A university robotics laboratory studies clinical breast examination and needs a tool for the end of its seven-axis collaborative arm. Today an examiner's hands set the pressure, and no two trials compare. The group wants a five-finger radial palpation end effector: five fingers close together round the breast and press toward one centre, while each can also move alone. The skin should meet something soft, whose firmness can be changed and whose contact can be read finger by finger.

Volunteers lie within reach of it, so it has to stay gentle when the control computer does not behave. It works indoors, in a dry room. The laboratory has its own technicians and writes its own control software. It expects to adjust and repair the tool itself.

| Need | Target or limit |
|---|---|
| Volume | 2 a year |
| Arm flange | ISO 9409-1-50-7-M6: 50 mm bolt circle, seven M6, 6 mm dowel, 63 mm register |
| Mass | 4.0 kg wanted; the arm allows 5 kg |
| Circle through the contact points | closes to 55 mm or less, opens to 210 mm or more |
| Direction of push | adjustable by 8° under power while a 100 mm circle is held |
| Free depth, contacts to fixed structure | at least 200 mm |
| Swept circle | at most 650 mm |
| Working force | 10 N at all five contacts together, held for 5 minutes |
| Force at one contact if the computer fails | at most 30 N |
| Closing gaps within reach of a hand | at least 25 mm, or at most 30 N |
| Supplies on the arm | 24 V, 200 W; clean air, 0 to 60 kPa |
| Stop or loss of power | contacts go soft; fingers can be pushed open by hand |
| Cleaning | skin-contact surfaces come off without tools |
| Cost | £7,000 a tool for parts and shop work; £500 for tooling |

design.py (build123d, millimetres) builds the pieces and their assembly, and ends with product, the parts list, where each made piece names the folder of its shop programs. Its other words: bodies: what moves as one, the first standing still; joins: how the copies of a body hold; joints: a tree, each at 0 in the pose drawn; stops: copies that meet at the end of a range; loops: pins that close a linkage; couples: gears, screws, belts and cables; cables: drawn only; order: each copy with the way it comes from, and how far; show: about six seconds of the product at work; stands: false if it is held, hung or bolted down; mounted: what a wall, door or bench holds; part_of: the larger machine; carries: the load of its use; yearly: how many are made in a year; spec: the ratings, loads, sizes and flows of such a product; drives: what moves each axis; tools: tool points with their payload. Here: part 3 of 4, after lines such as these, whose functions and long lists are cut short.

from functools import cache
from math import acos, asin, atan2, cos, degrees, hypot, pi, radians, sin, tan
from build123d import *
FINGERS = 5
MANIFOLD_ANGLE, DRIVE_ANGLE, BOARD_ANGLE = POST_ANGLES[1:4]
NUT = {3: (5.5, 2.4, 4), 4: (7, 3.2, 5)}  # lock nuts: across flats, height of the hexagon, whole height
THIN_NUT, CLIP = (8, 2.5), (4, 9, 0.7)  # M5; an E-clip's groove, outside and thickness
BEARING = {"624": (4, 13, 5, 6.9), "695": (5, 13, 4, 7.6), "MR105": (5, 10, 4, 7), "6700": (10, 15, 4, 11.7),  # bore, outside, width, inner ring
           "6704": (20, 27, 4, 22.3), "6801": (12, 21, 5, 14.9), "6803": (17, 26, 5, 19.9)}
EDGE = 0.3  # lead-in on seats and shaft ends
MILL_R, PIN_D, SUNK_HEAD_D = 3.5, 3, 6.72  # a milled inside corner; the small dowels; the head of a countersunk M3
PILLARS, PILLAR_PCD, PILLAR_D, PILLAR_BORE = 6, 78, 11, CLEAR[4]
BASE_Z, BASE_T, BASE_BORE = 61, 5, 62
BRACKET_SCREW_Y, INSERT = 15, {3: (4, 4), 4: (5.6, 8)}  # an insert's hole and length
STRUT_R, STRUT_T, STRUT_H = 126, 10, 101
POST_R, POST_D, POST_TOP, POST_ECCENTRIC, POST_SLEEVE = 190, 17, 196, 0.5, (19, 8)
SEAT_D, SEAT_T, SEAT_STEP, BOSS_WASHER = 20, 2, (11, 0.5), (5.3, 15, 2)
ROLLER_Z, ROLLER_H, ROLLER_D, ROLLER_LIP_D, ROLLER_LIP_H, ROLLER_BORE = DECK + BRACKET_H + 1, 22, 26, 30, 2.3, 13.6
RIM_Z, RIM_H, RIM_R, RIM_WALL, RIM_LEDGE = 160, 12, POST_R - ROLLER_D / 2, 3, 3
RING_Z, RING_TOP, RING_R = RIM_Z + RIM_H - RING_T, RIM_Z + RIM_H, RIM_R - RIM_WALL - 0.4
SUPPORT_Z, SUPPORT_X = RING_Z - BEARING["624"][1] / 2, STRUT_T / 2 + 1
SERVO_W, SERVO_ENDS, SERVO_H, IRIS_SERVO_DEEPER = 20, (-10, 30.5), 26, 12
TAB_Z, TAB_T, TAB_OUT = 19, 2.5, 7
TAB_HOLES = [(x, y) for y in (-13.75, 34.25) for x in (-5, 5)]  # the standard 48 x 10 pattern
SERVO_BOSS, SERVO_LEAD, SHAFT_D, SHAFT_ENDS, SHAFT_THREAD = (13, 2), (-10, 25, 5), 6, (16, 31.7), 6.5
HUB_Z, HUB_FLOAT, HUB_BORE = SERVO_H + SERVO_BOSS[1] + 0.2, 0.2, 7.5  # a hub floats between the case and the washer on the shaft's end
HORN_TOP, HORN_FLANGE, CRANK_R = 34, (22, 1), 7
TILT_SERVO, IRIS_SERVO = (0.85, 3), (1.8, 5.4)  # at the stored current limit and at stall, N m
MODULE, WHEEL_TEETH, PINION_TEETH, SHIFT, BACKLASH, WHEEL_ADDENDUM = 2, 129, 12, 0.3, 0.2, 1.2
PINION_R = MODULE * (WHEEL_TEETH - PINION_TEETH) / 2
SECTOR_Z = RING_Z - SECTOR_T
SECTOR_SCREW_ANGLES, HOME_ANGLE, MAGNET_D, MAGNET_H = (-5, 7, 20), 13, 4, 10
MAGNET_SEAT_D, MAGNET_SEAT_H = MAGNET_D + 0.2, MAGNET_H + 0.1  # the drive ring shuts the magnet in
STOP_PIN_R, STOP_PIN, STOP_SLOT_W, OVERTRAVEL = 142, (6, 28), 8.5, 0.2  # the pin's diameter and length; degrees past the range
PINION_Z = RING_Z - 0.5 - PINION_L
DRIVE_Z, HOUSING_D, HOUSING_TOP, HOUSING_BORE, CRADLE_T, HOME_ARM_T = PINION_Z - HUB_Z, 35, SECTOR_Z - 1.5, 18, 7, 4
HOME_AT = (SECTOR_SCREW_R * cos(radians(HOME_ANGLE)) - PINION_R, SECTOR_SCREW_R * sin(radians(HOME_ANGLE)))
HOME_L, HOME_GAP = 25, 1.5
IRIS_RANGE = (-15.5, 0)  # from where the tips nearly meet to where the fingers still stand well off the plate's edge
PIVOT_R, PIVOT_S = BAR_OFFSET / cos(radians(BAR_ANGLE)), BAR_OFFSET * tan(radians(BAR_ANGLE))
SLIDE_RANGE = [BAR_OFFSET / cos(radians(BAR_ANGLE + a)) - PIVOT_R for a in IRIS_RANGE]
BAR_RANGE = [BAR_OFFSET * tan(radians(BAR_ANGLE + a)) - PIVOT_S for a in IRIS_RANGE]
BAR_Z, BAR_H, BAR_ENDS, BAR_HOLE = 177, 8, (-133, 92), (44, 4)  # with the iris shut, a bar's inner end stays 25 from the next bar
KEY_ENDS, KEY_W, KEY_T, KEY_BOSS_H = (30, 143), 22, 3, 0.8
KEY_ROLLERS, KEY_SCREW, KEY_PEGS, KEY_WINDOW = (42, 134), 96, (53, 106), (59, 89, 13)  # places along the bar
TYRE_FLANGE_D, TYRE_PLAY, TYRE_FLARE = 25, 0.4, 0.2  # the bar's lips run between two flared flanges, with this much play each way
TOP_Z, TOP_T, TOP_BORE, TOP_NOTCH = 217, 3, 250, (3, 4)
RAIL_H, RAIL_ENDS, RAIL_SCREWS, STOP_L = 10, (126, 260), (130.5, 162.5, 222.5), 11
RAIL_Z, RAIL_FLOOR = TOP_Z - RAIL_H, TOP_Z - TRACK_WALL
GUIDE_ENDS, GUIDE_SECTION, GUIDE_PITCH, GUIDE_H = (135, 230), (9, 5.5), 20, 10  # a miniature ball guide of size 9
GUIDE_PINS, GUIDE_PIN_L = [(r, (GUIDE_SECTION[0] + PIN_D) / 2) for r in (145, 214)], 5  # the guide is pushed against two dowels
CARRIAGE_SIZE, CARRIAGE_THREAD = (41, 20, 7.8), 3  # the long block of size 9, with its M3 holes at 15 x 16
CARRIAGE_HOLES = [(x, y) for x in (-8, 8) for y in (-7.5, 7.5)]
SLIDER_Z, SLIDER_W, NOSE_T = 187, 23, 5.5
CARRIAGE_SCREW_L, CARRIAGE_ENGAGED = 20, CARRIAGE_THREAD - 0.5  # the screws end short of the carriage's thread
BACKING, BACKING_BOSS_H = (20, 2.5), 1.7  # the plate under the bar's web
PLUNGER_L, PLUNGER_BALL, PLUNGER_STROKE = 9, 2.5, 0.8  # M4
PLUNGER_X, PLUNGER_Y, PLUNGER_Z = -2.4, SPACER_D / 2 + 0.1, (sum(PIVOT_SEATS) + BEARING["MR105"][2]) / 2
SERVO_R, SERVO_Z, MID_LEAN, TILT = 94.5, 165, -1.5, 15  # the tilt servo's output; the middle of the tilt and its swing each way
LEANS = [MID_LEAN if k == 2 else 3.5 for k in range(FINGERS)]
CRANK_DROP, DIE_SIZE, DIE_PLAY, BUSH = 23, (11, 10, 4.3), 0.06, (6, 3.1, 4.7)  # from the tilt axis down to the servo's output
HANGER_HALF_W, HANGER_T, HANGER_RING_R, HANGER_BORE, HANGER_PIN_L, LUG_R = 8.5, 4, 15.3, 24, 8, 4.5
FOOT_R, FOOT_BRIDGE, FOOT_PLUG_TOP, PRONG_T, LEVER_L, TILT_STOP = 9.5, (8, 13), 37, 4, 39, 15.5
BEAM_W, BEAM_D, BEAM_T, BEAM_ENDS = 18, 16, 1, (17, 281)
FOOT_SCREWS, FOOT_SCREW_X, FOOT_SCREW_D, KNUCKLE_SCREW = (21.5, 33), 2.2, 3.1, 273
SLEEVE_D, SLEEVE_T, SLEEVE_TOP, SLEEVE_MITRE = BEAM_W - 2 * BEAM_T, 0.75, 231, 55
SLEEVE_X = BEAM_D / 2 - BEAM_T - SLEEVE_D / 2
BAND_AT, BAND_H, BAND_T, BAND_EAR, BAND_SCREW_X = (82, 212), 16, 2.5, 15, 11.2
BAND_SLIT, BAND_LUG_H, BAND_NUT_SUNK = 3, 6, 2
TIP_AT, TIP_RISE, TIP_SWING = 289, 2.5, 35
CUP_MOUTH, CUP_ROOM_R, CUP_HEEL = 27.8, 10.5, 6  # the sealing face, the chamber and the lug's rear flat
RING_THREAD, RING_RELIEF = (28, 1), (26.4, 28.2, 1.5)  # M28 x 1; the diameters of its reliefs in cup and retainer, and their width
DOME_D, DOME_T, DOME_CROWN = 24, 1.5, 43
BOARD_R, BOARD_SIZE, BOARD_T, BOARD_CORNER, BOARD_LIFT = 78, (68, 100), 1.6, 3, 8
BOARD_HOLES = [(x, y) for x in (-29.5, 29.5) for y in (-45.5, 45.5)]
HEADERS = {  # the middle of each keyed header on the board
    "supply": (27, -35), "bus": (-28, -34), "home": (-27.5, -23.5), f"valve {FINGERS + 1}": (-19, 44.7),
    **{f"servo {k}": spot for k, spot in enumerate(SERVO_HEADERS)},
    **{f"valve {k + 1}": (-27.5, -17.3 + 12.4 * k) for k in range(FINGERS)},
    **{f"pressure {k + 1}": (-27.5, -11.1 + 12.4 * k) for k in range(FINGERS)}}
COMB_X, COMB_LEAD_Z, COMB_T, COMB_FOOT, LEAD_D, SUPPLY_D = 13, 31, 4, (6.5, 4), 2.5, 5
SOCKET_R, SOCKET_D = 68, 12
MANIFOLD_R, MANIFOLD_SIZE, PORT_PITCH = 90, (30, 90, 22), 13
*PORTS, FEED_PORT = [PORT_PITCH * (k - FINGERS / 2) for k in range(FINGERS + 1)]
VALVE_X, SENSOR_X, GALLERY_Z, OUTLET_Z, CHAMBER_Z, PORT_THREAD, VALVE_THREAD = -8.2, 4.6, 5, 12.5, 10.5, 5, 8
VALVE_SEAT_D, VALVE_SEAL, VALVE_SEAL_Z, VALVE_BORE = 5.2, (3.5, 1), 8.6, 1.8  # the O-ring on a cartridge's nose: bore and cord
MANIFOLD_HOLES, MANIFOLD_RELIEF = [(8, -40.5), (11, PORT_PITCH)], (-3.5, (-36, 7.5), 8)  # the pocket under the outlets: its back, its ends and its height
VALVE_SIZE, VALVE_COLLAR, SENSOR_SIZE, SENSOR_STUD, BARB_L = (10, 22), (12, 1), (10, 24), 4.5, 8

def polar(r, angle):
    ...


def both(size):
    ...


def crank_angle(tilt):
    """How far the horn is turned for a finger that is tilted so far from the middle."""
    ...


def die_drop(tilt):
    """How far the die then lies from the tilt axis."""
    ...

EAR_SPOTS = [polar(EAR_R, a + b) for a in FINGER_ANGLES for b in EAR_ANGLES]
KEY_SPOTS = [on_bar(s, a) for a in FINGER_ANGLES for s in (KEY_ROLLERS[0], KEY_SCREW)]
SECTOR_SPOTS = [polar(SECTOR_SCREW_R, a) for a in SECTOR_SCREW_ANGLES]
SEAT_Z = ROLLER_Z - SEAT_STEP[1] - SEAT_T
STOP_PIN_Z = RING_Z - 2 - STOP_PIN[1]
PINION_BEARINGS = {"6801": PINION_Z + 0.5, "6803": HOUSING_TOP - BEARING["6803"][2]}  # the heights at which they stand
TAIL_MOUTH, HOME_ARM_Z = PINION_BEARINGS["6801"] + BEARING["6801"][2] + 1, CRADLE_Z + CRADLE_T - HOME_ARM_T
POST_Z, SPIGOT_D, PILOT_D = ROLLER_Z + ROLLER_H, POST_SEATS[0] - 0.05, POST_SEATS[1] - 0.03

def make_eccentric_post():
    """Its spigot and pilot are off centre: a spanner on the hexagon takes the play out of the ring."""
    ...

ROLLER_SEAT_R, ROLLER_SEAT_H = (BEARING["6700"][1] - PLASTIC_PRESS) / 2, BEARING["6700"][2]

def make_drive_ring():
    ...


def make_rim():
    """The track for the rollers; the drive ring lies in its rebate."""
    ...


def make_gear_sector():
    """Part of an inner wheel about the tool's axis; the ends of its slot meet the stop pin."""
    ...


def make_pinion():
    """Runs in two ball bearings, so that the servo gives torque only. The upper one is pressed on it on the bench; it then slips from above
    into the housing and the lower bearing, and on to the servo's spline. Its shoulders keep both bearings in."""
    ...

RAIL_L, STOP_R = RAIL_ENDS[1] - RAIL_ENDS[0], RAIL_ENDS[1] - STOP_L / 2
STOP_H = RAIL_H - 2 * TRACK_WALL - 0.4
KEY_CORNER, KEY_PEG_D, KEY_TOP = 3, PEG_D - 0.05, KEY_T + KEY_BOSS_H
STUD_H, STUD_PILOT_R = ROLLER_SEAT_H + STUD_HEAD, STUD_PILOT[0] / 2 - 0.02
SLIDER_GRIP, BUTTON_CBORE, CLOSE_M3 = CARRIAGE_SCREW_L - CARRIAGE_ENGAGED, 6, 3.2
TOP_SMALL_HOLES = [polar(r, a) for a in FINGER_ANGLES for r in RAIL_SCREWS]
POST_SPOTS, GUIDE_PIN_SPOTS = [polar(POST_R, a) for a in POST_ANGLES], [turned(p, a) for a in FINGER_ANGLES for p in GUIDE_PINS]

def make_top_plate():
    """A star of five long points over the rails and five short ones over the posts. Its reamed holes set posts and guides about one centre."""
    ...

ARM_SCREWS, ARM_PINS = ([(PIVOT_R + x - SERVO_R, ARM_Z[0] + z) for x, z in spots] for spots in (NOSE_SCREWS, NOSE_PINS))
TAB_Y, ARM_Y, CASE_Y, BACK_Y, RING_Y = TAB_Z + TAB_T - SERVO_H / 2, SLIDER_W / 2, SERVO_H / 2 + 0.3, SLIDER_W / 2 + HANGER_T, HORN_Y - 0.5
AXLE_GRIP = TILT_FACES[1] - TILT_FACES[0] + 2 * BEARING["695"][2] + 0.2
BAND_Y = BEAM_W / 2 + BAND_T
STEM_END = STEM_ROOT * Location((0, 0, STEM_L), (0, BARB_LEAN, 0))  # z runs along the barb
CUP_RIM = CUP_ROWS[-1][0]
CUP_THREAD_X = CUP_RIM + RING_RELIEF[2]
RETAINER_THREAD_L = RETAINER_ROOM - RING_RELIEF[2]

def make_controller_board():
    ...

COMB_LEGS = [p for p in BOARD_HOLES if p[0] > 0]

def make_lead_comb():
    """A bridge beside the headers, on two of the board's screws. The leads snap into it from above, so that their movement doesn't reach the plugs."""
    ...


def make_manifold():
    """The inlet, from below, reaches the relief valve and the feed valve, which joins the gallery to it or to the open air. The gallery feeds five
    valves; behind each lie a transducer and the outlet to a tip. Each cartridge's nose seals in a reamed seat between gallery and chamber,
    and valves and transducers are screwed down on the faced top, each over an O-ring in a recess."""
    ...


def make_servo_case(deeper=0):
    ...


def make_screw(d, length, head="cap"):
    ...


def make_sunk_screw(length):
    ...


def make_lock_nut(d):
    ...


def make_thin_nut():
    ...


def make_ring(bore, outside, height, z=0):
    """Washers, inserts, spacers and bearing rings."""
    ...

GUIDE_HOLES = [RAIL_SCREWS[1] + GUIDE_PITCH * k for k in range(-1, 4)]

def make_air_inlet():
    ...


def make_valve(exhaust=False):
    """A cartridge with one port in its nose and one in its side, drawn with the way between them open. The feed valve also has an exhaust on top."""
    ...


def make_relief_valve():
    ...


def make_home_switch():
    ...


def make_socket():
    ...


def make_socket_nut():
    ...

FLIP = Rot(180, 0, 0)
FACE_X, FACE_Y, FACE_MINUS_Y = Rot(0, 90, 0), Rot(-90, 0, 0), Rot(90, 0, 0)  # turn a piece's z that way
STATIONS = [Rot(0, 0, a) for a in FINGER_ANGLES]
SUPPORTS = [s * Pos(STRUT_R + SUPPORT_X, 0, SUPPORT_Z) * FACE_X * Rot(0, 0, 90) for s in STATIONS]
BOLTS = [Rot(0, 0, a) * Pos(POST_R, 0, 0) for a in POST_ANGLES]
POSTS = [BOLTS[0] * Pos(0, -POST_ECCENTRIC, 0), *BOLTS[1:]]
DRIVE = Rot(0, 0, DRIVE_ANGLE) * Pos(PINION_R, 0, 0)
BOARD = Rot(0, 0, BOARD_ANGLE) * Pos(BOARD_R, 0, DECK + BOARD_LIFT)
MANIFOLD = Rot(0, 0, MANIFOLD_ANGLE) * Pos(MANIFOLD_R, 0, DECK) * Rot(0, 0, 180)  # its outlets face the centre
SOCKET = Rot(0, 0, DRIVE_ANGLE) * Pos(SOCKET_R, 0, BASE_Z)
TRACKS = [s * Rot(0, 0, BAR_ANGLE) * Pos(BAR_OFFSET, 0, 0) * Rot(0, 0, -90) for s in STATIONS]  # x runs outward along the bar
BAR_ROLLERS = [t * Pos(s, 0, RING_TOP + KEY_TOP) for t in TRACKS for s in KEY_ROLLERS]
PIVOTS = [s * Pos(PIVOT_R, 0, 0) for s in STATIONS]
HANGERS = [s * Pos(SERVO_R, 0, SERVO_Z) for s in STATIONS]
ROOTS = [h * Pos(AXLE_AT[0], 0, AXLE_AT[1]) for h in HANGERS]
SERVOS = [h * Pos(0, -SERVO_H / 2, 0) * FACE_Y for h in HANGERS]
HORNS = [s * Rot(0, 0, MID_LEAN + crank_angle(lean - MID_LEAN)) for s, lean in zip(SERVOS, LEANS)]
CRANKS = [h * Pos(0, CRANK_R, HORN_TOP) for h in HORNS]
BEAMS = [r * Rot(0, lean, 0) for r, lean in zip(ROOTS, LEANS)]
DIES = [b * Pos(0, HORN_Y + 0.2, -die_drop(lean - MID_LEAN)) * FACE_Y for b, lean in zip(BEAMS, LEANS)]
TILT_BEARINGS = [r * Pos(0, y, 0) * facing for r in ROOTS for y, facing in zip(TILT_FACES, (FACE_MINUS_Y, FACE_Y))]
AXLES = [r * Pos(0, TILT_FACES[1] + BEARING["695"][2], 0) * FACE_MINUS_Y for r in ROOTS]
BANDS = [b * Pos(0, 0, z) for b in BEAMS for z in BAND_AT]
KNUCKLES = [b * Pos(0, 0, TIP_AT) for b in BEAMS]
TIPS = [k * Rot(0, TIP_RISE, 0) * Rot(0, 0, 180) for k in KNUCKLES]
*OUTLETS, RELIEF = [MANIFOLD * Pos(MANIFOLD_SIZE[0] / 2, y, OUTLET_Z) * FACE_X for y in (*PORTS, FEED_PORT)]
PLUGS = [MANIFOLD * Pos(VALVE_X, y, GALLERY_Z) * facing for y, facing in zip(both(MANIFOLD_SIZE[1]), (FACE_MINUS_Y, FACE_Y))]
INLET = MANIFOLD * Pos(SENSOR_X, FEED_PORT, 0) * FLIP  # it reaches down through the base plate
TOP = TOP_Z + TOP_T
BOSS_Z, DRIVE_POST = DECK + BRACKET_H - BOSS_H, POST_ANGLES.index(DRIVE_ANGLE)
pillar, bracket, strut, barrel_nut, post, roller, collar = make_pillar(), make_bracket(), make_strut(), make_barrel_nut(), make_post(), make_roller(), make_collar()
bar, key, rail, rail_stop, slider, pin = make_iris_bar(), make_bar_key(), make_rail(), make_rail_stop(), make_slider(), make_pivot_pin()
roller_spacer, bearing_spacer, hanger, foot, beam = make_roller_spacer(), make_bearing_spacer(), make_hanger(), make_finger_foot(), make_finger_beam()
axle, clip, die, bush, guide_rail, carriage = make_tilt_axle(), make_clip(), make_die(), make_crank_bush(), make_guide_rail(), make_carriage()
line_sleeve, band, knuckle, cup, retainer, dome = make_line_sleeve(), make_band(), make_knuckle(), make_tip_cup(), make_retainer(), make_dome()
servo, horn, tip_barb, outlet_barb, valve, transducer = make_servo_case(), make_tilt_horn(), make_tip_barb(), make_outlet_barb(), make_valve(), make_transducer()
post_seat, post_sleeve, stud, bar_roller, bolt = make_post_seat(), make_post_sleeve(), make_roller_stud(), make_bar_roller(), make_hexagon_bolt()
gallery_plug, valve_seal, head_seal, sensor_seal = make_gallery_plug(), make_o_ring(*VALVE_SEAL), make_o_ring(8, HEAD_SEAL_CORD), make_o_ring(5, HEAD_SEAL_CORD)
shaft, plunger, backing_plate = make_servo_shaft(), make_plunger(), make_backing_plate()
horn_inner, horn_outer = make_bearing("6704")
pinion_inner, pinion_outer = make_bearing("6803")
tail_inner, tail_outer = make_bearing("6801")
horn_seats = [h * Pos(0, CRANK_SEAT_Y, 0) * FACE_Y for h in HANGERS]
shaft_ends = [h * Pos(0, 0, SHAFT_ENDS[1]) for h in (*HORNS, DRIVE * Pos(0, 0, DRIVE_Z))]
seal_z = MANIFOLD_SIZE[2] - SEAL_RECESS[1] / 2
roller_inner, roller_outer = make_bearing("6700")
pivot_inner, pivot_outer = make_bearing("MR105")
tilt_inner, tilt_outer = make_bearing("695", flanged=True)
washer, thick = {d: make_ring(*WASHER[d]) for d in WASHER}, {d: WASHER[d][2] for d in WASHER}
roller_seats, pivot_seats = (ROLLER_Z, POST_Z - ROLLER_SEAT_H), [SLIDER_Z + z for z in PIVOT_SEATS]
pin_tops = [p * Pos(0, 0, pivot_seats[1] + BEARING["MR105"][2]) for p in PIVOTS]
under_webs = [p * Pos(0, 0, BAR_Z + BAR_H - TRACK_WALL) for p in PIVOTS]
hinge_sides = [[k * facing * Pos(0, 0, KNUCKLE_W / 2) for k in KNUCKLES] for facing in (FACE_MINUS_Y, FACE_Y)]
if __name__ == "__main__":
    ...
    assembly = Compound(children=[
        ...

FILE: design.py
        *[s * Pos(0, 0, BEARING["624"][2]) * make_screw(4, 16) for s in SUPPORTS],  # Support screw
        *[s * Pos(0, 0, NUT[4][2] - SUPPORT_X - STRUT_T / 2) * FLIP * make_lock_nut(4) for s in SUPPORTS],  # Support nut
        POSTS[0] * Pos(0, 0, POST_Z) * make_eccentric_post(),  # Eccentric post-1
        *[p * Pos(0, 0, POST_Z) * post for p in POSTS[1:]],  # Post
        *[p * Pos(0, 0, POST_TOP) * collar for p in POSTS[1:]],  # Collar
        *[p * Pos(0, 0, POST_Z + 1) * post_sleeve for p in POSTS[1:]],  # Post sleeve
        *[p * Pos(0, 0, SEAT_Z) * post_seat for p in BOLTS],  # Post seat
        *[p * Pos(0, 0, ROLLER_Z) * roller for p in POSTS],  # Roller
        *[p * Pos(0, 0, ROLLER_Z + ROLLER_SEAT_H) * roller_spacer for p in POSTS],  # Roller spacer
        *[p * Pos(0, 0, z) * roller_inner for p in POSTS for z in roller_seats],  # Roller inner ring
        *[p * Pos(0, 0, z) * roller_outer for p in POSTS for z in roller_seats],  # Roller outer ring
        *[p * Pos(0, 0, TOP) * washer[5] for p in BOLTS],  # Post washer
        *[p * Pos(0, 0, BOSS_Z) * FLIP * make_ring(*BOSS_WASHER) for p in BOLTS],  # Boss washer
        *[p * Pos(0, 0, TOP + thick[5]) * make_screw(5, 12) for p in BOLTS],  # Post screw
        *[p * Pos(0, 0, BOSS_Z - BOSS_WASHER[2]) * FLIP * bolt for p in BOLTS],  # Post bolt
        Pos(0, 0, RIM_Z) * make_rim(),  # Rim-1
        Pos(0, 0, RING_Z) * make_drive_ring(),  # Drive ring-1
        *[Pos(*p, RING_TOP) * make_screw(3, 12, "button") for p in EAR_SPOTS],  # Rim screw
        Rot(0, 0, DRIVE_ANGLE) * Pos(0, 0, SECTOR_Z) * make_gear_sector(),  # Gear sector-1
        *[Rot(0, 0, DRIVE_ANGLE) * Pos(*p, RING_TOP) * make_screw(3, 16, "button") for p in SECTOR_SPOTS],  # Sector screw
        DRIVE * Pos(*HOME_AT, RING_Z - MAGNET_SEAT_H) * make_ring(0, MAGNET_D, MAGNET_H),  # Home magnet-1
        *[Pos(*p, RING_TOP) * make_ring(3, *INSERT[3], -INSERT[3][1]) for p in KEY_SPOTS],  # Key insert
        *[t * Pos(0, 0, RING_TOP) * key for t in TRACKS],  # Bar key

        *[t * Pos(KEY_SCREW, 0, RING_TOP + KEY_T) * make_screw(3, 6, "button") for t in TRACKS],  # Key screw
        *[r * bar_roller for r in BAR_ROLLERS],  # Bar roller
        *[r * roller_inner for r in BAR_ROLLERS],  # Bar inner ring
        *[r * roller_outer for r in BAR_ROLLERS],  # Bar outer ring
        *[r * stud for r in BAR_ROLLERS],  # Roller stud
        *[r * Pos(0, 0, STUD_H) * make_sunk_screw(12) for r in BAR_ROLLERS[::2]],  # Stud screw
        *[r * Pos(0, 0, STUD_H) * make_sunk_screw(16) for r in BAR_ROLLERS[1::2]],  # Nose screw
        *[r * Pos(0, 0, -KEY_TOP) * FLIP * make_lock_nut(3) for r in BAR_ROLLERS[1::2]],  # Nose nut
        DRIVE * Pos(STOP_PIN_R - PINION_R, 0, STOP_PIN_Z) * make_ring(0, *STOP_PIN),  # Stop pin-1
        DRIVE * Pos(0, 0, DRIVE_Z) * make_servo_case(IRIS_SERVO_DEEPER),  # Iris servo-1
        DRIVE * Pos(0, 0, DRIVE_Z) * shaft,  # Iris shaft-1
        *[DRIVE * Pos(*p, DRIVE_Z + TAB_Z) * FLIP * make_screw(2.9, 9.5, "pan") for p in TAB_HOLES],  # Iris servo screw
        DRIVE * Pos(0, 0, PINION_BEARINGS["6801"]) * tail_inner,  # Tail inner ring-1
        DRIVE * Pos(0, 0, PINION_BEARINGS["6801"]) * tail_outer,  # Tail outer ring-1
        DRIVE * Pos(0, 0, PINION_BEARINGS["6803"]) * pinion_inner,  # Pinion inner ring-1
        DRIVE * Pos(0, 0, PINION_BEARINGS["6803"]) * pinion_outer,  # Pinion outer ring-1
        DRIVE * Pos(0, 0, PINION_Z) * make_pinion(),  # Pinion-1
        DRIVE * Pos(*HOME_AT, SECTOR_Z - HOME_GAP) * make_home_switch(),  # Home switch-1
        *[DRIVE * Pos(*HOME_AT, HOME_ARM_Z + z) * make_thin_nut() for z in (HOME_ARM_T, -THIN_NUT[1])],  # Switch nut
        *[t * Pos(PIVOT_S, 0, BAR_Z) * bar for t in TRACKS],  # Iris bar
        *[p * Pos(0, 0, BAR_Z + BAR_H) * pin for p in PIVOTS],  # Pivot pin
        *[w * backing_plate for w in under_webs],  # Backing plate
        *[w * Pos(0, 0, -BACKING[1]) * FLIP * make_sunk_screw(10) for w in under_webs],  # Bar screw
        *[p * Pos(0, 0, pivot_seats[0] + BEARING["MR105"][2]) * bearing_spacer for p in PIVOTS],  # Bearing spacer
        *[p * Pos(0, 0, z) * pivot_inner for p in PIVOTS for z in pivot_seats],  # Pivot inner ring
        *[p * Pos(0, 0, z) * pivot_outer for p in PIVOTS for z in pivot_seats],  # Pivot outer ring
        *[t * washer[3] for t in pin_tops],  # Pivot washer
        *[t * Pos(0, 0, thick[3]) * make_screw(3, 6, "button") for t in pin_tops],  # Pivot screw
        *[p * Pos(0, 0, SLIDER_Z) * slider for p in PIVOTS],  # Slider
        *[p * Pos(PLUNGER_X, y, SLIDER_Z + PLUNGER_Z) * facing * plunger for p in PIVOTS for y, facing in zip(both(2 * PLUNGER_Y), (FACE_Y, FACE_MINUS_Y))],  # Plunger
        *[p * Pos(0, 0, RAIL_FLOOR) * carriage for p in PIVOTS],  # Carriage
        *[p * Pos(*h, RAIL_FLOOR - GUIDE_H - SLIDER_GRIP) * FLIP * make_screw(3, CARRIAGE_SCREW_L, "button") for p in PIVOTS for h in CARRIAGE_HOLES],  # Carriage screw
        *[s * Pos(0, 0, RAIL_FLOOR) * guide_rail for s in STATIONS],  # Guide rail
        *[s * Pos(RAIL_ENDS[0], 0, RAIL_Z) * rail for s in STATIONS],  # Rail
        *[s * Pos(STOP_R, 0, RAIL_FLOOR - STOP_H) * rail_stop for s in STATIONS],  # Rail stop
        *[s * Pos(STOP_R, 0, TOP_Z) * make_screw(2.2, 6.5, "pan") for s in STATIONS],  # End screw
        Pos(0, 0, TOP_Z) * make_top_plate(),  # Top plate-1
        *[Pos(*p, TOP - EDGE - GUIDE_PIN_L) * make_ring(0, PIN_D, GUIDE_PIN_L) for p in GUIDE_PIN_SPOTS],  # Guide dowel
        *[Pos(*p, TOP) * washer[4] for p in TOP_SMALL_HOLES],  # Rail washer
        *[s * Pos(RAIL_SCREWS[0], 0, TOP + thick[4]) * make_screw(4, 10, "button") for s in STATIONS],  # Keeper screw
        *[s * Pos(RAIL_SCREWS[0], 0, RAIL_FLOOR) * FLIP * Rot(0, 0, 30) * make_lock_nut(4) for s in STATIONS],  # Keeper nut
        *[s * Pos(r, 0, TOP + thick[4]) * make_screw(4, 10, "button") for s in STATIONS for r in RAIL_SCREWS[1:]],  # Rail screw
        *[h * hanger for h in HANGERS],  # Hanger
        *[h * Pos(x, BACK_Y, z) * FACE_Y * make_screw(3, 10, "button") for h in HANGERS for x, z in ARM_SCREWS],  # Hanger screw
        *[h * Pos(x, BACK_Y, z) * FACE_MINUS_Y * make_ring(0, PIN_D, HANGER_PIN_L) for h in HANGERS for x, z in ARM_PINS],  # Hanger dowel
        *[s * horn_inner for s in horn_seats],  # Horn inner ring
        *[s * horn_outer for s in horn_seats],  # Horn outer ring
        *[s * servo for s in SERVOS],  # Tilt servo
        *[h * shaft for h in HORNS],  # Tilt shaft
        *[h * Pos(0, 0, HUB_Z) * horn for h in HORNS],  # Tilt horn
        *[e * washer[3] for e in shaft_ends],  # Shaft washer
        *[e * Pos(0, 0, thick[3]) * make_screw(3, 6, "button") for e in shaft_ends],  # Shaft screw
        *[s * Pos(*p, TAB_Z) * FLIP * make_screw(3, 8, "button") for s in SERVOS for p in TAB_HOLES],  # Servo screw
        *[c * bush for c in CRANKS],  # Crank bush
        *[d * die for d in DIES],  # Die
        *[c * Pos(0, 0, BUSH[2]) * washer[3] for c in CRANKS],  # Crank washer
        *[c * Pos(0, 0, BUSH[2] + thick[3]) * make_screw(3, 10, "button") for c in CRANKS],  # Crank screw
        *[b * foot for b in BEAMS],  # Finger foot
        *[t * tilt_inner for t in TILT_BEARINGS],  # Tilt inner ring
        *[t * tilt_outer for t in TILT_BEARINGS],  # Tilt outer ring
        *[a * axle for a in AXLES],  # Tilt axle
        *[a * Pos(0, 0, AXLE_GRIP + 0.05) * Rot(0, 0, 90) * clip for a in AXLES],  # Axle clip
        *[b * Pos(0, 0, BEAM_ENDS[0]) * beam for b in BEAMS],  # Finger beam
        *[b * Pos(FOOT_SCREW_X, 0, z) * way * Pos(0, 0, BEAM_W / 2) * make_screw(3, 5, "button") for b in BEAMS for z in FOOT_SCREWS for way in (FACE_Y, FACE_MINUS_Y)],  # Foot screw
        *[b * Pos(SLEEVE_X, 0, FOOT_PLUG_TOP) * line_sleeve for b in BEAMS],  # Line sleeve
        *[b * band for b in BANDS],  # Band
        *[b * Pos(BAND_SCREW_X, BAND_Y, 0) * FACE_Y * make_screw(3, 25) for b in BANDS],  # Band screw
        *[b * Pos(BAND_SCREW_X, BAND_NUT_SUNK - BAND_Y, 0) * FACE_MINUS_Y * Rot(0, 0, 30) * make_lock_nut(3) for b in BANDS],  # Band nut
        *[k * knuckle for k in KNUCKLES],  # Knuckle
        *[b * Pos(0, 0, KNUCKLE_SCREW) * way * Pos(0, 0, BEAM_W / 2) * make_screw(2.2, 6.5, "pan") for b in BEAMS for way in (FACE_Y, FACE_MINUS_Y)],  # Knuckle screw
        *[side * washer[3] for sides in zip(*hinge_sides) for side in sides],  # Hinge washer
        *[side * Pos(0, 0, thick[3]) * make_screw(3, 20, "button") for side in hinge_sides[0]],  # Hinge screw
        *[side * Pos(0, 0, thick[3]) * make_lock_nut(3) for side in hinge_sides[1]],  # Hinge nut
        *[t * cup for t in TIPS],  # Tip cup
        *[t * Pos(CUP_MOUTH, 0, 0) * FACE_X * dome for t in TIPS],  # Dome
        *[t * Pos(CUP_RIM, 0, 0) * FACE_X * retainer for t in TIPS],  # Retainer
        *[t * STEM_END * tip_barb for t in TIPS],  # Tip barb
        BOARD * make_controller_board(),  # Controller board-1
        *[BOARD * Pos(*p, -BOARD_LIFT) * make_ring(3.2, 6, BOARD_LIFT) for p in BOARD_HOLES],  # Board spacer
        BOARD * Pos(0, 0, BOARD_T) * make_lead_comb(),  # Lead comb-1
        *[BOARD * Pos(*p, BOARD_T + COMB_FOOT[1]) * make_screw(3, 25) for p in COMB_LEGS],  # Comb screw
        *[BOARD * Pos(*p, BOARD_T) * make_screw(3, 20) for p in BOARD_HOLES if p not in COMB_LEGS],  # Board screw
        *[BOARD * Pos(*p, -BOARD_LIFT - BASE_T) * FLIP * washer[3] for p in BOARD_HOLES],  # Board washer
        *[BOARD * Pos(*p, -BOARD_LIFT - BASE_T - thick[3]) * FLIP * make_lock_nut(3) for p in BOARD_HOLES],  # Board nut
        SOCKET * make_socket(),  # Socket-1
        SOCKET * Pos(0, 0, BASE_T) * make_socket_nut(),  # Socket nut-1
        MANIFOLD * make_manifold(),  # Manifold-1
        *[MANIFOLD * Pos(*p, MANIFOLD_SIZE[2]) * make_screw(3, 35) for p in MANIFOLD_HOLES],  # Manifold screw
        *[MANIFOLD * Pos(*p, -BASE_T) * FLIP * washer[3] for p in MANIFOLD_HOLES],  # Manifold washer
        *[MANIFOLD * Pos(*p, -BASE_T - thick[3]) * FLIP * make_lock_nut(3) for p in MANIFOLD_HOLES],  # Manifold nut
        *[MANIFOLD * Pos(VALVE_X, y, MANIFOLD_SIZE[2]) * valve for y in PORTS],  # Valve
        MANIFOLD * Pos(VALVE_X, FEED_PORT, MANIFOLD_SIZE[2]) * make_valve(exhaust=True),  # Feed valve-1
        *[MANIFOLD * Pos(VALVE_X, y, VALVE_SEAL_Z) * valve_seal for y in (*PORTS, FEED_PORT)],  # Valve seal
        *[MANIFOLD * Pos(VALVE_X, y, seal_z) * head_seal for y in (*PORTS, FEED_PORT)],  # Head seal
        RELIEF * make_relief_valve(),  # Relief valve-1
        *[MANIFOLD * Pos(SENSOR_X, y, MANIFOLD_SIZE[2]) * transducer for y in PORTS],  # Transducer
        *[MANIFOLD * Pos(SENSOR_X, y, seal_z) * sensor_seal for y in PORTS],  # Transducer seal
        *[o * outlet_barb for o in OUTLETS],  # Outlet barb
        INLET * make_air_inlet(),  # Air inlet-1
        *[p * gallery_plug for p in PLUGS],  # Gallery plug
    ])


# ---------------------------------------------------------------- Product
def at(place, x=0, y=0, z=0):
    return [round(v, 3) for v in (place * Pos(x, y, z)).position]


def way(place, x=0, y=0, z=0):
    return [round(v, 5) for v in ((place * Pos(x, y, z)).position - place.position).normalized()]


def copies(name, count, group=0):
    """The copies of one station, where each station has count of them."""
    return [f"{name}-{group * count + n + 1}" for n in range(count)]


def made(name, material, finish, **more):
    return {name: {"folder": name.lower().replace(" ", "_"), "material": material, "finish": finish, **more}}


def bought(what, *names, **more):
    return {name: {"bought": what, **more} for name in names}


def thread(male, d, pitch, z0, z1, x=0, y=0):
    return {"male": male, "d": d, "pitch": pitch, "from": [x, y, z0], "to": [x, y, z1]}


def bearing(what, name, grams):
    return {f"{name} {ring} ring": {"bought": what, **STEEL, "grams": g} for ring, g in zip(("inner", "outer"), grams)}


ALUMINIUM, EXTRUSION, STAINLESS, ACETAL = "aluminium 6061-T6", "aluminium 6063-T6", "stainless steel 303", "acetal (POM)"
BLACK, CREAM, BRIGHT, ANODISED = "#18191c plastic", "#ddd6c0 plastic", "zinc steel", "#18191c anodised"
STEEL = {"finish": "stainless steel", "material": "stainless steel 420"}
BALL_GUIDE = "miniature linear ball guide size 9, long carriage, rail 95 tapped M4, 12 N m static"
SERVO_UNITS = {"Tilt": ("low-profile digital servo 24 V 1.2 A 3 N m with 12-bit absolute encoder and stored current limit", 55),
               "Iris": ("standard digital servo 24 V 2 A 5.4 N m with 12-bit absolute encoder and stored current limit", 78)}
NICKEL, M5_PORT = {"finish": "nickel", "material": "brass C360"}, [thread(True, 5, 0.8, 0, -3.5)]
CARTRIDGE = {"finish": "stainless steel", "material": "stainless steel 304", "threads": [thread(True, 8, 1.25, 0, 2 - VALVE_THREAD)]}
pieces = {
    **made("Flange adapter", ALUMINIUM, "aluminium"), **made("Pillar", ALUMINIUM, "aluminium"),
    **made("Base plate", "acrylic", "clear"), **made("Hub plate", ACETAL, "white plastic"),
    **made("Bracket", "PA12", CREAM), **made("Drive bracket", "PA12", CREAM), **made("Strut", "PA12", "#d9b01c plastic"),
    **made("Barrel nut", ALUMINIUM, ANODISED),
    **made("Post", ALUMINIUM, "aluminium"), **made("Eccentric post", ALUMINIUM, "aluminium"), **made("Post seat", ALUMINIUM, "aluminium"),
    **made("Post sleeve", "rubber EPDM", "black rubber"),
    **made("Collar", ACETAL, CREAM), **made("Roller", ACETAL, CREAM), **made("Roller spacer", ALUMINIUM, "aluminium"),
    **made("Rim", ACETAL, BLACK), **made("Drive ring", "acrylic", "#9cc4ae clear plastic"),
    **made("Gear sector", ACETAL, "white plastic"), **made("Pinion", ALUMINIUM, "aluminium"),
    **made("Bar key", ACETAL, "white plastic"), **made("Bar roller", ACETAL, "white plastic"), **made("Roller stud", ALUMINIUM, "aluminium"),
    **made("Iris bar", EXTRUSION, "aluminium"), **made("Pivot pin", STAINLESS, "stainless steel"), **made("Backing plate", ALUMINIUM, "aluminium"),
    **made("Bearing spacer", STEEL["material"], "stainless steel"), **made("Tilt horn", ALUMINIUM, "aluminium"),
    **made("Slider", ALUMINIUM, ANODISED), **made("Rail", EXTRUSION, "aluminium"), **made("Rail stop", "PETG", BLACK),
    **made("Top plate", "aluminium 5052-H32", "#f4f5f7 paint"),
    **made("Hanger", ALUMINIUM, ANODISED), **made("Finger foot", ALUMINIUM, "aluminium"), **made("Finger beam", EXTRUSION, "aluminium"),
    **made("Tilt axle", "aluminium 7075-T6", "aluminium"), **made("Die", ACETAL, "white plastic"), **made("Crank bush", STAINLESS, "stainless steel"),
    **made("Line sleeve", "ABS", CREAM), **made("Band", "PA12", BLACK), **made("Knuckle", "PA12", BLACK),
    **made("Tip cup", "resin", BLACK, threads=[{"male": True, "d": RING_THREAD[0], "pitch": RING_THREAD[1], "from": [CUP_MOUTH, 0, 0], "to": [CUP_THREAD_X, 0, 0]}]),
    **made("Retainer", ALUMINIUM, ANODISED, threads=[thread(False, *RING_THREAD, 0, RETAINER_THREAD_L)]), **made("Dome", "silicone", "#8c9fd6 rubber"),
    **made("Controller board", "FR4", "green"), **made("Lead comb", "PA12", CREAM), **made("Manifold", ACETAL, "white plastic"),
    **{f"{axis} servo": {"bought": unit, "finish": "#1f2c8c plastic", "material": "PA6-GF30", "grams": grams} for axis, (unit, grams) in SERVO_UNITS.items()},
    **{f"{axis} shaft": {"bought": unit, **STEEL, "grams": 2, "threads": [thread(False, 3, 0.5, SHAFT_ENDS[1], SHAFT_ENDS[1] - SHAFT_THREAD)]} for axis, (unit, _) in SERVO_UNITS.items()},
    **bought("spring plunger M4 x 9 with 2.5 ball, stroke 0.8, 12 to 18 N, thread patch", "Plunger", finish="blackened steel", material="free-cutting steel 11SMnPb30", grams=0.5,
             threads=[thread(True, 4, 0.7, 0, -PLUNGER_L)]),
    **bought(BALL_GUIDE, "Guide rail", **STEEL, grams=28.5, threads=[thread(False, 4, 0.7, 0, -GUIDE_SECTION[1], x) for x in GUIDE_HOLES]),
    **bought(BALL_GUIDE, "Carriage", **STEEL, grams=28, threads=[thread(False, 3, 0.5, -GUIDE_H, CARRIAGE_THREAD - GUIDE_H, *p) for p in CARRIAGE_HOLES]),
    **bearing("ball bearing 6700 10 x 15 x 4", "Roller", (0.8, 1.1)), **bearing("ball bearing 6700 10 x 15 x 4", "Bar", (0.8, 1.1)),
    **bearing("ball bearing 6704 20 x 27 x 4", "Horn", (2.4, 3.3)), **bearing("flanged ball bearing F695 5 x 13 x 4", "Tilt", (0.8, 1.9)),
    **bearing("ball bearing MR105 5 x 10 x 4", "Pivot", (0.4, 0.9)), **bought("BEARING 624", "Support inner ring", "Support outer ring"),
    **bought("BEARING 6803", "Pinion inner ring", "Pinion outer ring"), **bought("BEARING 6801", "Tail inner ring", "Tail outer ring"),
    **bought("ISO2338 6x10", "Flange dowel"), **bought("ISO2338 6x28", "Stop pin"), **bought("ISO2338 3x5", "Guide dowel"), **bought("ISO2338 3x8", "Hanger dowel"),
    **bought("ISO4762 M6x12", "Flange screw", hosted=True), **bought("ISO4762 M5x12", "Post screw", finish=BRIGHT), **bought("ISO4017 M5x12", "Post bolt", finish=BRIGHT),
    **bought("ISO4762 M4x60", "Hub screw", finish="blackened steel"), **bought("ISO4762 M4x16", "Support screw"),
    **bought("ISO4762 M3x16", "Strut screw", finish="blackened steel"), **bought("ISO4762 M3x20", "Board screw"), **bought("ISO4762 M3x25", "Comb screw"),
    **bought("ISO4762 M3x25", "Band screw", finish="blackened steel"), **bought("ISO4762 M3x35", "Manifold screw"),
    **bought("ISO10642 M3x10", "Bar screw"), **bought("ISO10642 M3x12", "Stud screw"), **bought("ISO10642 M3x16", "Nose screw"),
    **bought("ISO7380 M4x10", "Rail screw", "Keeper screw", finish=BRIGHT), **bought("ISO7380 M4x12", "Bracket screw"),
    **bought("ISO7380 M3x6", "Pivot screw", "Shaft screw", "Key screw"), **bought("ISO7380 M3x8", "Servo screw"), **bought("ISO7380 M3x10", "Crank screw", "Hanger screw"),
    **bought("ISO7380 M3x12", "Rim screw"), **bought("ISO7380 M3x16", "Sector screw"), **bought("ISO7380 M3x20", "Carriage screw"),
    **bought("ISO7380 M3x20", "Hinge screw", finish="blackened steel"), **bought("ISO7380 M3x5", "Foot screw", finish=BRIGHT),
    **bought("TAPPING 2.9x9.5", "Iris servo screw"), **bought("TAPPING 2.2x6.5", "Knuckle screw", "End screw"),
    **bought("ISO10511 M4", "Support nut", "Keeper nut"), **bought("ISO10511 M3", "Nose nut", "Board nut", "Manifold nut"),
    **bought("ISO10511 M3", "Band nut", "Hinge nut", finish="blackened steel"), **bought("ISO4035 M5", "Switch nut"), **bought("DIN6799 4", "Axle clip"),
    **bought("ISO 7093 washer 5.3 x 15 x 1.2", "Post washer", finish=BRIGHT, material="mild steel S235", grams=1.5),
    **bought("ISO 7093 washer 4.3 x 12 x 1", "Hub washer", finish=BRIGHT, material="mild steel S235", grams=0.8),
    **bought("DIN 7349 washer 5.3 x 15 x 2", "Boss washer", finish=BRIGHT, material="mild steel S235", grams=2.4),
    **bought("ISO7089 M4", "Rail washer", "Bracket washer"), **bought("ISO7089 M3", "Pivot washer", "Shaft washer", "Crank washer", "Strut washer", "Board washer", "Manifold washer"),
    **bought("ISO7089 M3", "Hinge washer", finish="blackened steel"),
    **bought("heat-set insert M4 x 8 for a 5.6 hole", "Bracket insert", finish="brass", material="brass C360", grams=1.1, threads=[thread(False, 4, 0.7, 0, -INSERT[4][1])]),
    **bought("INSERT M3x4", "Key insert"), **bought("MAGNET 4x10", "Home magnet"),
    **bought("ORING 3.5x1", "Valve seal"), **bought("ORING 8x1", "Head seal"), **bought("ORING 5x1", "Transducer seal"),
    **bought("nylon spacer 6 x 3.2 x 8", "Board spacer", finish="white plastic", material="PA6", grams=0.2),
    **bought("Hall switch M5 x 25, 5 V", "Home switch", finish="stainless steel", material="stainless steel 304", grams=3, threads=[thread(True, 5, 0.8, 0, -HOME_L)]),
    **bought("push-pull panel socket size 1B, 8 pins, 5 A a pin", "Socket", finish="chrome", material="brass C360", grams=10, threads=[thread(True, SOCKET_D, 1, 0, 11)]),
    **bought("panel nut M12 x 1", "Socket nut", finish="chrome", material="brass C360", grams=1.5, threads=[thread(False, SOCKET_D, 1, 0, 2.5)]),
    **bought("cartridge solenoid valve 2/2 normally open, M8, 24 V 0.5 W", "Valve", **CARTRIDGE, grams=9),
    **bought("cartridge solenoid valve 3/2 normally closed, M8, 24 V 0.5 W", "Feed valve", **CARTRIDGE, grams=10),
    **bought("relief valve M5, 70 kPa, with seal", "Relief valve", **NICKEL, grams=4, threads=M5_PORT),
    **bought("pressure transducer 0 to 100 kPa, M5, 5 V", "Transducer", finish="grey plastic", material="PBT-GF30", grams=5, threads=[thread(True, 5, 0.8, 0, -SENSOR_STUD)]),
    **bought("barb M5 for 3 x 2 tube, with seal", "Outlet barb", **NICKEL, grams=1.6, threads=M5_PORT),
    **bought("push-in fitting M5 for 4 mm tube, with seal", "Air inlet", **NICKEL, grams=3.5, threads=M5_PORT),
    **bought("blanking plug M5, with seal", "Gallery plug", **NICKEL, grams=1.5, threads=M5_PORT),
    **bought("glue-in barb for 3 x 2 tube", "Tip barb", **NICKEL, grams=0.9),
}

X, Y, Z, BELOW = (1, 0, 0), (0, 1, 0), [0, 0, 1], [0, 0, -1]
BRACKET_NAMES, IRIS_END = copies("Bracket", FINGERS - 1), FINGERS + 1
BRACKET_NAMES.insert(DRIVE_POST, "Drive bracket-1")
bodies = {
    "frame": ["Flange adapter-1"],
    "ring": ["Rim-1", "Drive ring-1", "Gear sector-1", "Home magnet-1", *copies("Rim screw", len(EAR_SPOTS)), *copies("Sector screw", len(SECTOR_SPOTS)),
             *[c for name in ("Bar key", "Key screw", "Stud screw", "Nose screw", "Nose nut") for c in copies(name, FINGERS)],
             *[c for name in ("Key insert", "Roller stud", "Bar inner ring") for c in copies(name, 2 * FINGERS)]],
    "pinion": ["Pinion-1", "Iris shaft-1", "Pinion inner ring-1", "Tail inner ring-1", f"Shaft washer-{IRIS_END}", f"Shaft screw-{IRIS_END}"]}
joints = [
    {"name": "iris", "type": "hinge", "on": "frame", "moves": "ring", "at": [0, 0, RING_Z], "axis": Z, "range": list(IRIS_RANGE)},
    {"name": "pinion", "type": "hinge", "on": "frame", "moves": "pinion", "at": at(DRIVE, z=SECTOR_Z), "axis": Z}]
couples = [{"follows": "pinion", "drive": "iris", "ratio": WHEEL_TEETH / PINION_TEETH, "between": ["Pinion-1", "Gear sector-1"]}]


def drive(joint, by, servo, gearing, speed):
    return {"joint": joint, "by": by, "rated": round(servo[0] * gearing, 1), "peak": round(servo[1] * gearing, 1), "speed": speed}


IRIS_GEARING, TILT_GEARING = 0.95 * WHEEL_TEETH / PINION_TEETH, 0.9 * (CRANK_DROP + CRANK_R) / CRANK_R
drives = [drive("iris", ["Iris servo-1", "Iris shaft-1"], IRIS_SERVO, IRIS_GEARING, 10)]
# The hub screws take 1.5 N m. Their 1.9 kN goes through the pillars' spigots, and the plates keep only their nip, under 10 MPa.
# The base plate's other screws take 0.3 N m (M4) or 0.15 N m (M3), which is under 10 MPa beneath their washers.
# Screws that pass through the acrylic base plate and drive ring go in dry, with a nylon patch: liquid locker would craze the sheet.
joins = [["Flange dowel-1", "Flange adapter-1", "press"]] + [[c, "Top plate-1", "press"] for c in copies("Guide dowel", len(GUIDE_PIN_SPOTS))]
joins += [[c, "Drive bracket-1", "press"] for c in ("Stop pin-1", "Tail outer ring-1")] + [["Pinion inner ring-1", "Pinion-1", "press"]]
joins += [[*pair, "press"] for pair in zip(copies("Post sleeve", FINGERS - 1), copies("Post", FINGERS - 1))]
joins += [[c, "Drive ring-1", "press"] for c in copies("Key insert", len(KEY_SPOTS))]
for m, place in enumerate(BAR_ROLLERS, 1):
    bodies[f"bar roller {m}"] = [f"Bar roller-{m}", f"Bar outer ring-{m}"]
    joints += [{"name": f"bar roller {m}", "type": "hinge", "on": "ring", "moves": f"bar roller {m}", "at": at(place, z=ROLLER_SEAT_H / 2), "axis": Z}]
    joins += [[f"Bar outer ring-{m}", f"Bar roller-{m}", "press"]]
loops, stops, tools, carries = [], [], [], []

for k in range(FINGERS):
    n, tilted = k + 1, LEANS[k] - MID_LEAN
    one = lambda *names: [f"{name}-{n}" for name in names]
    some = lambda count, *names: [c for name in names for c in copies(name, count, k)]
    bodies |= {
        f"bar {n}": one("Iris bar", "Pivot pin", "Bearing spacer", "Pivot washer", "Pivot screw", "Backing plate", "Bar screw") + some(2, "Pivot inner ring"),
        f"slider {n}": one("Slider", "Carriage", "Hanger", "Horn outer ring", "Tilt servo", "Tilt axle", "Axle clip")
        + some(2, "Pivot outer ring", "Plunger", "Hanger screw", "Hanger dowel", "Tilt inner ring") + some(4, "Servo screw", "Carriage screw"),
        f"crank {n}": one("Tilt horn", "Tilt shaft", "Shaft washer", "Shaft screw", "Horn inner ring", "Crank bush", "Crank washer", "Crank screw"),
        f"die {n}": one("Die"),
        f"finger {n}": one("Finger beam", "Finger foot", "Line sleeve", "Knuckle", "Hinge screw", "Hinge nut")
        + some(2, "Tilt outer ring", "Band", "Band screw", "Band nut", "Knuckle screw", "Hinge washer") + some(4, "Foot screw"),
        f"tip {n}": one("Tip cup", "Dome", "Retainer", "Tip barb"),
        f"roller {n}": one("Roller") + some(2, "Roller outer ring"),
        f"support {n}": one("Support outer ring")}
    across = way(STATIONS[k], *Y)
    joints += [
        {"name": f"bar {n}", "type": "slide", "on": "ring", "moves": f"bar {n}", "at": at(PIVOTS[k], z=BAR_Z), "axis": way(TRACKS[k], *X), "range": BAR_RANGE},
        {"name": f"reach {n}", "type": "slide", "on": "frame", "moves": f"slider {n}", "at": at(PIVOTS[k], z=RAIL_FLOOR - GUIDE_H / 2), "axis": way(STATIONS[k], *X), "range": SLIDE_RANGE},
        {"name": f"tilt {n}", "type": "hinge", "on": f"slider {n}", "moves": f"finger {n}", "at": at(ROOTS[k]), "axis": across, "range": [-TILT - tilted, TILT - tilted]},
        {"name": f"crank {n}", "type": "hinge", "on": f"slider {n}", "moves": f"crank {n}", "at": at(HANGERS[k]), "axis": across,
         "range": [crank_angle(end) - crank_angle(tilted) for end in (-TILT, TILT)]},
        {"name": f"die {n}", "type": "slide", "on": f"finger {n}", "moves": f"die {n}", "at": at(DIES[k]), "axis": way(BEAMS[k], *BELOW),
         "range": [die_drop(end) - die_drop(tilted) for end in (TILT, 0)]},
        {"name": f"tip {n}", "type": "hinge", "on": f"finger {n}", "moves": f"tip {n}", "at": at(KNUCKLES[k]), "axis": across, "range": [-TIP_RISE, TIP_SWING],
         "holds_by": one("Tip cup", "Knuckle")},
        {"name": f"roller {n}", "type": "hinge", "on": "frame", "moves": f"roller {n}", "at": at(POSTS[k], z=RING_Z), "axis": Z},
        {"name": f"support {n}", "type": "hinge", "on": "frame", "moves": f"support {n}", "at": at(SUPPORTS[k]), "axis": way(STATIONS[k], *X)}]
    loops += [{"between": [f"bar {n}", f"slider {n}"], "at": at(PIVOTS[k], z=SLIDER_Z), "axis": Z}, {"between": [f"crank {n}", f"die {n}"], "at": at(CRANKS[k], z=BUSH[2] / 2), "axis": across}]
    couples += [{"follows": f"roller {n}", "drive": "iris", "between": [f"Roller-{n}", "Rim-1"], "friction": True}]
    couples += [{"follows": f"bar roller {m}", "drive": f"bar {n}", "between": [f"Bar roller-{m}", f"Iris bar-{n}"], "friction": True} for m in (2 * n - 1, 2 * n)]
    stops += [{"joint": f"tip {n}", "at": end, "between": one("Tip cup", "Knuckle")} for end in (-TIP_RISE, TIP_SWING)]
    drives += [drive(f"tilt {n}", one("Tilt servo", "Tilt shaft"), TILT_SERVO, TILT_GEARING, 20)]
    tools += [{"on": f"Dome-{n}", "at": at(TIPS[k], DOME_CROWN), "payload_kg": 1}]
    carries += [{"on": [f"Retainer-{n}"], "newtons": 10, "way": way(STATIONS[k], *X)}]  # it comes through the dome and its air
    joins += [[c, BRACKET_NAMES[k], "press"] for c in some(2, "Bracket insert")] + [[c, f"Roller-{n}", "press"] for c in some(2, "Roller outer ring")]
    joins += [[c, f"Finger foot-{n}", "press"] for c in some(2, "Tilt outer ring")]
    joins += [[c, held, "clamp"] for c in some(2, "Band") for held in one("Finger beam", "Line sleeve")]  # the sleeve is gripped through the beam's flanges
    joins += [[c, f"Hanger-{n}", "press"] for c in one("Horn outer ring") + some(2, "Hanger dowel")]
    joins += [[*one("Tip barb", "Tip cup"), "glue"]]


def put(names, direction, travel):
    return {"put": names if isinstance(names, list) else [names], "from": list(direction), "travel": travel}


def every(name, count=FINGERS):
    return copies(name, count)


def rings(name, m):
    return [f"{name} inner ring-{m}", f"{name} outer ring-{m}"]


def bearings(name, n):
    """The rings of the first and of the second bearing of station n."""
    return rings(name, 2 * n - 1), rings(name, 2 * n)


def finger_steps(k):
    """Tip, beam and root of one finger, built on the bench. The horn centres the servo on its bearing before the servo is screwed down."""
    n, beam_at, tip_at = k + 1, BEAMS[k], TIPS[k]
    left, right, up, inward = way(beam_at, y=1), way(beam_at, y=-1), way(beam_at, z=1), way(beam_at, x=-1)
    idler, lever = bearings("Tilt", n)
    return [
        {"group": f"tip {n}", "steps": [
            {"put": [f"Tip cup-{n}"]}, put(f"Tip barb-{n}", way(tip_at * STEM_END, z=1), 10), put(f"Dome-{n}", way(tip_at, *X), 20), put(f"Retainer-{n}", way(tip_at, *X), 25)]},
        {"group": f"beam {n}", "steps": [
            {"put": [f"Finger foot-{n}"]}, put(idler, right, 8), put(lever, left, 8),
            put(f"Finger beam-{n}", up, 30), put(copies("Foot screw", 4, k)[::2], left, 10), put(copies("Foot screw", 4, k)[1::2], right, 10),
            put(f"Line sleeve-{n}", inward, 20), put(f"Band-{2 * n - 1}", up, 220), put(f"Band-{2 * n}", up, 90),
            put(copies("Band nut", 2, k), right, 10), put(copies("Band screw", 2, k), left, 30),
            put(f"Knuckle-{n}", up, 20), put(f"Knuckle screw-{2 * n - 1}", left, 10), put(f"Knuckle screw-{2 * n}", right, 10), put(f"@tip {n}", inward, 40),
            put(f"Hinge washer-{2 * n - 1}", right, 10), put(f"Hinge screw-{n}", right, 25), put(f"Hinge washer-{2 * n}", left, 10), put(f"Hinge nut-{n}", left, 10)]},
        {"group": f"finger {n}", "steps": [
            {"put": [f"Hanger-{n}"]}, put(copies("Hanger dowel", 2, k), left, 12), put(rings("Horn", n), left, 8),
            put([f"Tilt servo-{n}", f"Tilt shaft-{n}"], right, 25),
            put(f"Tilt horn-{n}", left, 10), put(f"Shaft washer-{n}", left, 10), put(f"Shaft screw-{n}", left, 15), put(copies("Servo screw", 4, k), right, 15),
            put(f"@beam {n}", up, 60), put(f"Tilt axle-{n}", left, 50), put(f"Axle clip-{n}", way(AXLES[k], y=-1), 8),
            put(f"Die-{n}", left, 10), put(f"Crank bush-{n}", left, 10), put(f"Crank washer-{n}", left, 10), put(f"Crank screw-{n}", left, 15)]}]


def slider_steps(k):
    """A slider with its pin and its finger, screwed to its ball guide. The plungers are set against a spring balance.
    Later the finger comes off by its two screws, once the iris is shut."""
    n, left, right = k + 1, way(STATIONS[k], *Y), way(STATIONS[k], y=-1)
    lower, upper = bearings("Pivot", n)
    return [
        {"group": f"pin {n}", "steps": [{"put": [f"Pivot pin-{n}"]}, put(lower, Z, 20), put(f"Bearing spacer-{n}", Z, 20)]},
        {"group": f"slider {n}", "steps": [
            {"put": [f"Slider-{n}"]}, put(f"@pin {n}", BELOW, 20), put(upper, Z, 15), put(f"Pivot washer-{n}", Z, 10), put(f"Pivot screw-{n}", Z, 15),
            put(f"Plunger-{2 * n - 1}", right, 12), put(f"Plunger-{2 * n}", left, 12),
            put([f"Carriage-{n}", f"Guide rail-{n}"], Z, 10), put(copies("Carriage screw", 4, k), BELOW, 25),
            put(f"@finger {n}", left, 40), put(copies("Hanger screw", 2, k), left, 15)]}]


def rail_steps(k):
    """The rail goes over the two dowels and is held by its keeper screw. The guide is then pushed against the dowels, with its slider and finger."""
    n, washers = k + 1, copies("Rail washer", len(RAIL_SCREWS), k)
    return [put(f"@rail {n}", BELOW, 20), put(washers, Z, 10), put(f"Keeper screw-{n}", Z, 15), put(f"Keeper nut-{n}", BELOW, 15),
            put(f"@slider {n}", BELOW, 290), put(copies("Rail screw", 2, k), Z, 15)]


DRIVE_STEPS = [  # the servo goes in over the toe, and the pinion centres it before it is screwed down
    put(rings("Tail", 1), Z, 20), put("Stop pin-1", Z, 20),
    {"put": ["Iris servo-1", "Iris shaft-1"], "path": [[0, 0, -15], [round(40 * v, 3) for v in way(DRIVE, x=-1)]]},
    put("@pinion", Z, 20), put(f"Shaft washer-{IRIS_END}", Z, 35), put(f"Shaft screw-{IRIS_END}", Z, 40), put(every("Iris servo screw", 4), BELOW, 15),
    put("@home switch", Z, 30), put("Switch nut-2", BELOW, 12)]
order = [{"put": ["Flange adapter-1"]}, put("Flange dowel-1", BELOW, 15), put(every("Flange screw", 7), Z, 25), put(every("Pillar", PILLARS), Z, 20),
         put("Base plate-1", Z, 20), put("Hub plate-1", Z, 20), put(every("Hub washer", PILLARS), Z, 10), put(every("Hub screw", PILLARS), Z, 65),
         put("Socket-1", BELOW, 25), put("Socket nut-1", Z, 20),
         put(every("Board spacer", 4), Z, 20), put("Controller board-1", Z, 20), put("Lead comb-1", Z, 20), put(every("Board screw", 2) + every("Comb screw", 2), Z, 50),
         put(every("Board washer", 4), BELOW, 15), put(every("Board nut", 4), BELOW, 10),
         *[{"group": f"valve {n}", "steps": [{"put": [name]}, put(f"Head seal-{n}", BELOW, 18), put(f"Valve seal-{n}", BELOW, 5)]} for n, name in enumerate([*every("Valve"), "Feed valve-1"], 1)],
         {"group": "manifold", "steps": [
             {"put": ["Manifold-1"]}, *[put(f"@valve {n + 1}", Z, 20) for n in range(FINGERS + 1)], put(every("Transducer seal"), Z, 10), put(every("Transducer"), Z, 10),
             put([*every("Outlet barb"), "Relief valve-1"], way(MANIFOLD, *X), 10), put("Air inlet-1", BELOW, 10),
             put("Gallery plug-1", way(MANIFOLD, y=-1), 10), put("Gallery plug-2", way(MANIFOLD, *Y), 10)]},
         put("@manifold", Z, 30), put(every("Manifold screw", 2), Z, 40), put(every("Manifold washer", 2), BELOW, 12), put(every("Manifold nut", 2), BELOW, 10),
         {"group": "pinion", "steps": [{"put": ["Pinion-1"]}, put(rings("Pinion", 1), BELOW, 20)]},
         {"group": "home switch", "steps": [{"put": ["Home switch-1"]}, put("Switch nut-1", Z, 20)]}]
for k in range(FINGERS):
    n, out = k + 1, way(STATIONS[k], *X)
    order += [
        {"group": f"bracket {n}", "steps": [{"put": [BRACKET_NAMES[k]]}, put(copies("Bracket insert", 2, k), BELOW, 12), *DRIVE_STEPS * (k == DRIVE_POST)]},
        {"group": f"strut {n}", "steps": [{"put": [f"Strut-{n}"]}, put(f"Barrel nut-{n}", way(STATIONS[k], *Y), 45), put(f"Support nut-{n}", way(STATIONS[k], x=-1), 10),
                                          put(rings("Support", n), out, 10), put(f"Support screw-{n}", out, 20)]},
        put(f"@bracket {n}", Z, 30), put(copies("Bracket washer", 2, k), BELOW, 10), put(copies("Bracket screw", 2, k), BELOW, 15),
        put(f"@strut {n}", Z, 30), put(copies("Strut washer", 2, k), BELOW, 10), put(copies("Strut screw", 2, k), BELOW, 20)]
order += [{"group": "sector", "steps": [{"put": ["Gear sector-1"]}, put("Home magnet-1", Z, 15)]},
          *[{"group": f"bar roller {m + 1}", "steps": [{"put": [f"Bar roller-{m + 1}"]}, put(rings("Bar", m + 1), Z, 10)]} for m in range(len(BAR_ROLLERS))],
          {"group": "ring", "steps": [
              {"put": ["Drive ring-1"]}, put(every("Key insert", len(KEY_SPOTS)), Z, 10), put("Rim-1", BELOW, 15), put(every("Rim screw", len(EAR_SPOTS)), Z, 15),
              put("@sector", BELOW, 15), put(every("Sector screw", 3), Z, 20), put(every("Bar key"), Z, 15), put(every("Key screw"), Z, 10),
              *[put(f"@bar roller {m + 1}", Z, 10) for m in range(len(BAR_ROLLERS))], put(every("Roller stud", len(BAR_ROLLERS)), Z, 10),
              put(every("Stud screw") + every("Nose screw"), Z, 20), put(every("Nose nut"), BELOW, 10)]},
          put("@ring", Z, 30), put(every("Post seat"), Z, 10)]
for k in range(FINGERS):
    n = k + 1
    lower, upper = bearings("Roller", n)
    order += [{"group": f"roller {n}", "steps": [{"put": [f"Roller-{n}"]}, put(lower, BELOW, 10), put(f"Roller spacer-{n}", Z, 20), put(upper, Z, 10)]}, put(f"@roller {n}", Z, 40),
              put(f"Post-{k}" if k else "Eccentric post-1", Z, 40), *finger_steps(k), *slider_steps(k),
              {"group": f"rail {n}", "steps": [{"put": [f"Rail-{n}"]}, put(f"Rail stop-{n}", way(STATIONS[k], *X), 30), put(f"End screw-{n}", Z, 12)]}]
order += [put(every("Boss washer"), BELOW, 10), put(every("Post bolt"), BELOW, 15), put(every("Post sleeve", FINGERS - 1), Z, 45), put(every("Collar", FINGERS - 1), Z, 25),
          {"group": "deck", "steps": [{"put": ["Top plate-1"]}, put(every("Guide dowel", len(GUIDE_PIN_SPOTS)), Z, 10), *[step for k in range(FINGERS) for step in rail_steps(k)]]},
          put("@deck", Z, 100), put(every("Post washer"), Z, 10), put(every("Post screw"), Z, 15),
          *[{"put": [f"Iris bar-{k + 1}"], "path": [[0, 0, -TYRE_PLAY / 2], [round((PIVOT_S + 10) * v, 3) for v in way(TRACKS[k], *X)]]} for k in range(FINGERS)],  # along its rollers' grooves, under its pin
          put(every("Backing plate"), BELOW, 15), put(every("Bar screw"), BELOW, 15)]


def via(body, place, point, heading):
    return [body, at(place, *point), way(place, *heading)]


def plug(header, aside=0, straight=12):
    """The last stretch of a lead, down into its header; its crimp housing isn't drawn"""
    x, y = HEADERS[header]
    return [via("frame", BOARD, (x + aside, y, BOARD_T + z), BELOW) for z in (straight, 1)]


def combed(header):
    """Outward through the comb, and down into the header behind it."""
    return [via("frame", BOARD, (x, HEADERS[header][1], BOARD_T + COMB_LEAD_Z), X) for x in (COMB_X - 8, COMB_X)] + plug(header, straight=COMB_LEAD_Z - 15)


def slack(x, y, z, heading):
    """The low point of a loop that has length for a finger's whole stroke."""
    return via("frame", Location(), (x, y, z), (*polar(1, heading), -0.3))


def air_line(k):
    """From a tip down the finger's sleeve, and in a slack loop to the manifold."""
    finger, port = f"finger {k + 1}", OUTLETS[OUTLET_OF[k]]
    run_in = via("frame", port, (-4, 0, BARB_L + 14), (1, 0, -2))
    return [via(f"tip {k + 1}", TIPS[k] * STEM_END, (0, 0, BARB_L), Z), via(finger, BEAMS[k], (-1, 0, SLEEVE_TOP - 12), (1, 0, -5)),
            via(finger, BEAMS[k], (-4, 0, FOOT_PLUG_TOP), BELOW), via(finger, BEAMS[k], (-12, 0, BEAM_ENDS[0]), (-1, 0, -2)),
            via(f"slider {k + 1}", HANGERS[k], (-18, 3, 0), BELOW), slack(*AIR_LOOPS[k]), run_in, via("frame", port, (0, 0, BARB_L), BELOW)]


def tilt_lead(k):
    slider = f"slider {k + 1}"
    return [via(slider, SERVOS[k], SERVO_LEAD, (-1, 0, 0)), via(slider, SERVOS[k], (SERVO_LEAD[0] - 10, SERVO_LEAD[1] + 12, SERVO_LEAD[2]), Y),
            slack(*LEAD_LOOPS[k]), *combed(f"servo {HEADER_OF[k]}")]


def manifold_lead(k, x, top, kind, rise, aside=0):
    """From a valve or a transducer, across the hub to its header."""
    header, top, y = f"{kind} {k + 1}", top + MANIFOLD_SIZE[2], (*PORTS, FEED_PORT)[k]
    return [via("frame", MANIFOLD, (x, y + aside, top), Z), via("frame", MANIFOLD, (x + rise, y + aside, top + rise), X),
            via("frame", BOARD, (HEADERS[header][0] - 14, HEADERS[header][1] + aside, BOARD_T + 26), X), *plug(header, aside / 3)]


def cable(d, finish, through):
    return {"d": d, "finish": finish, "through": through}


AIR_LOOPS = [(-5, -10, 85, 45), (-10, -40, 90, 120), (55, -30, 105, 210), (25, -10, 115, 15), (-30, 45, 85, 0)]  # with length for the tip's swing too
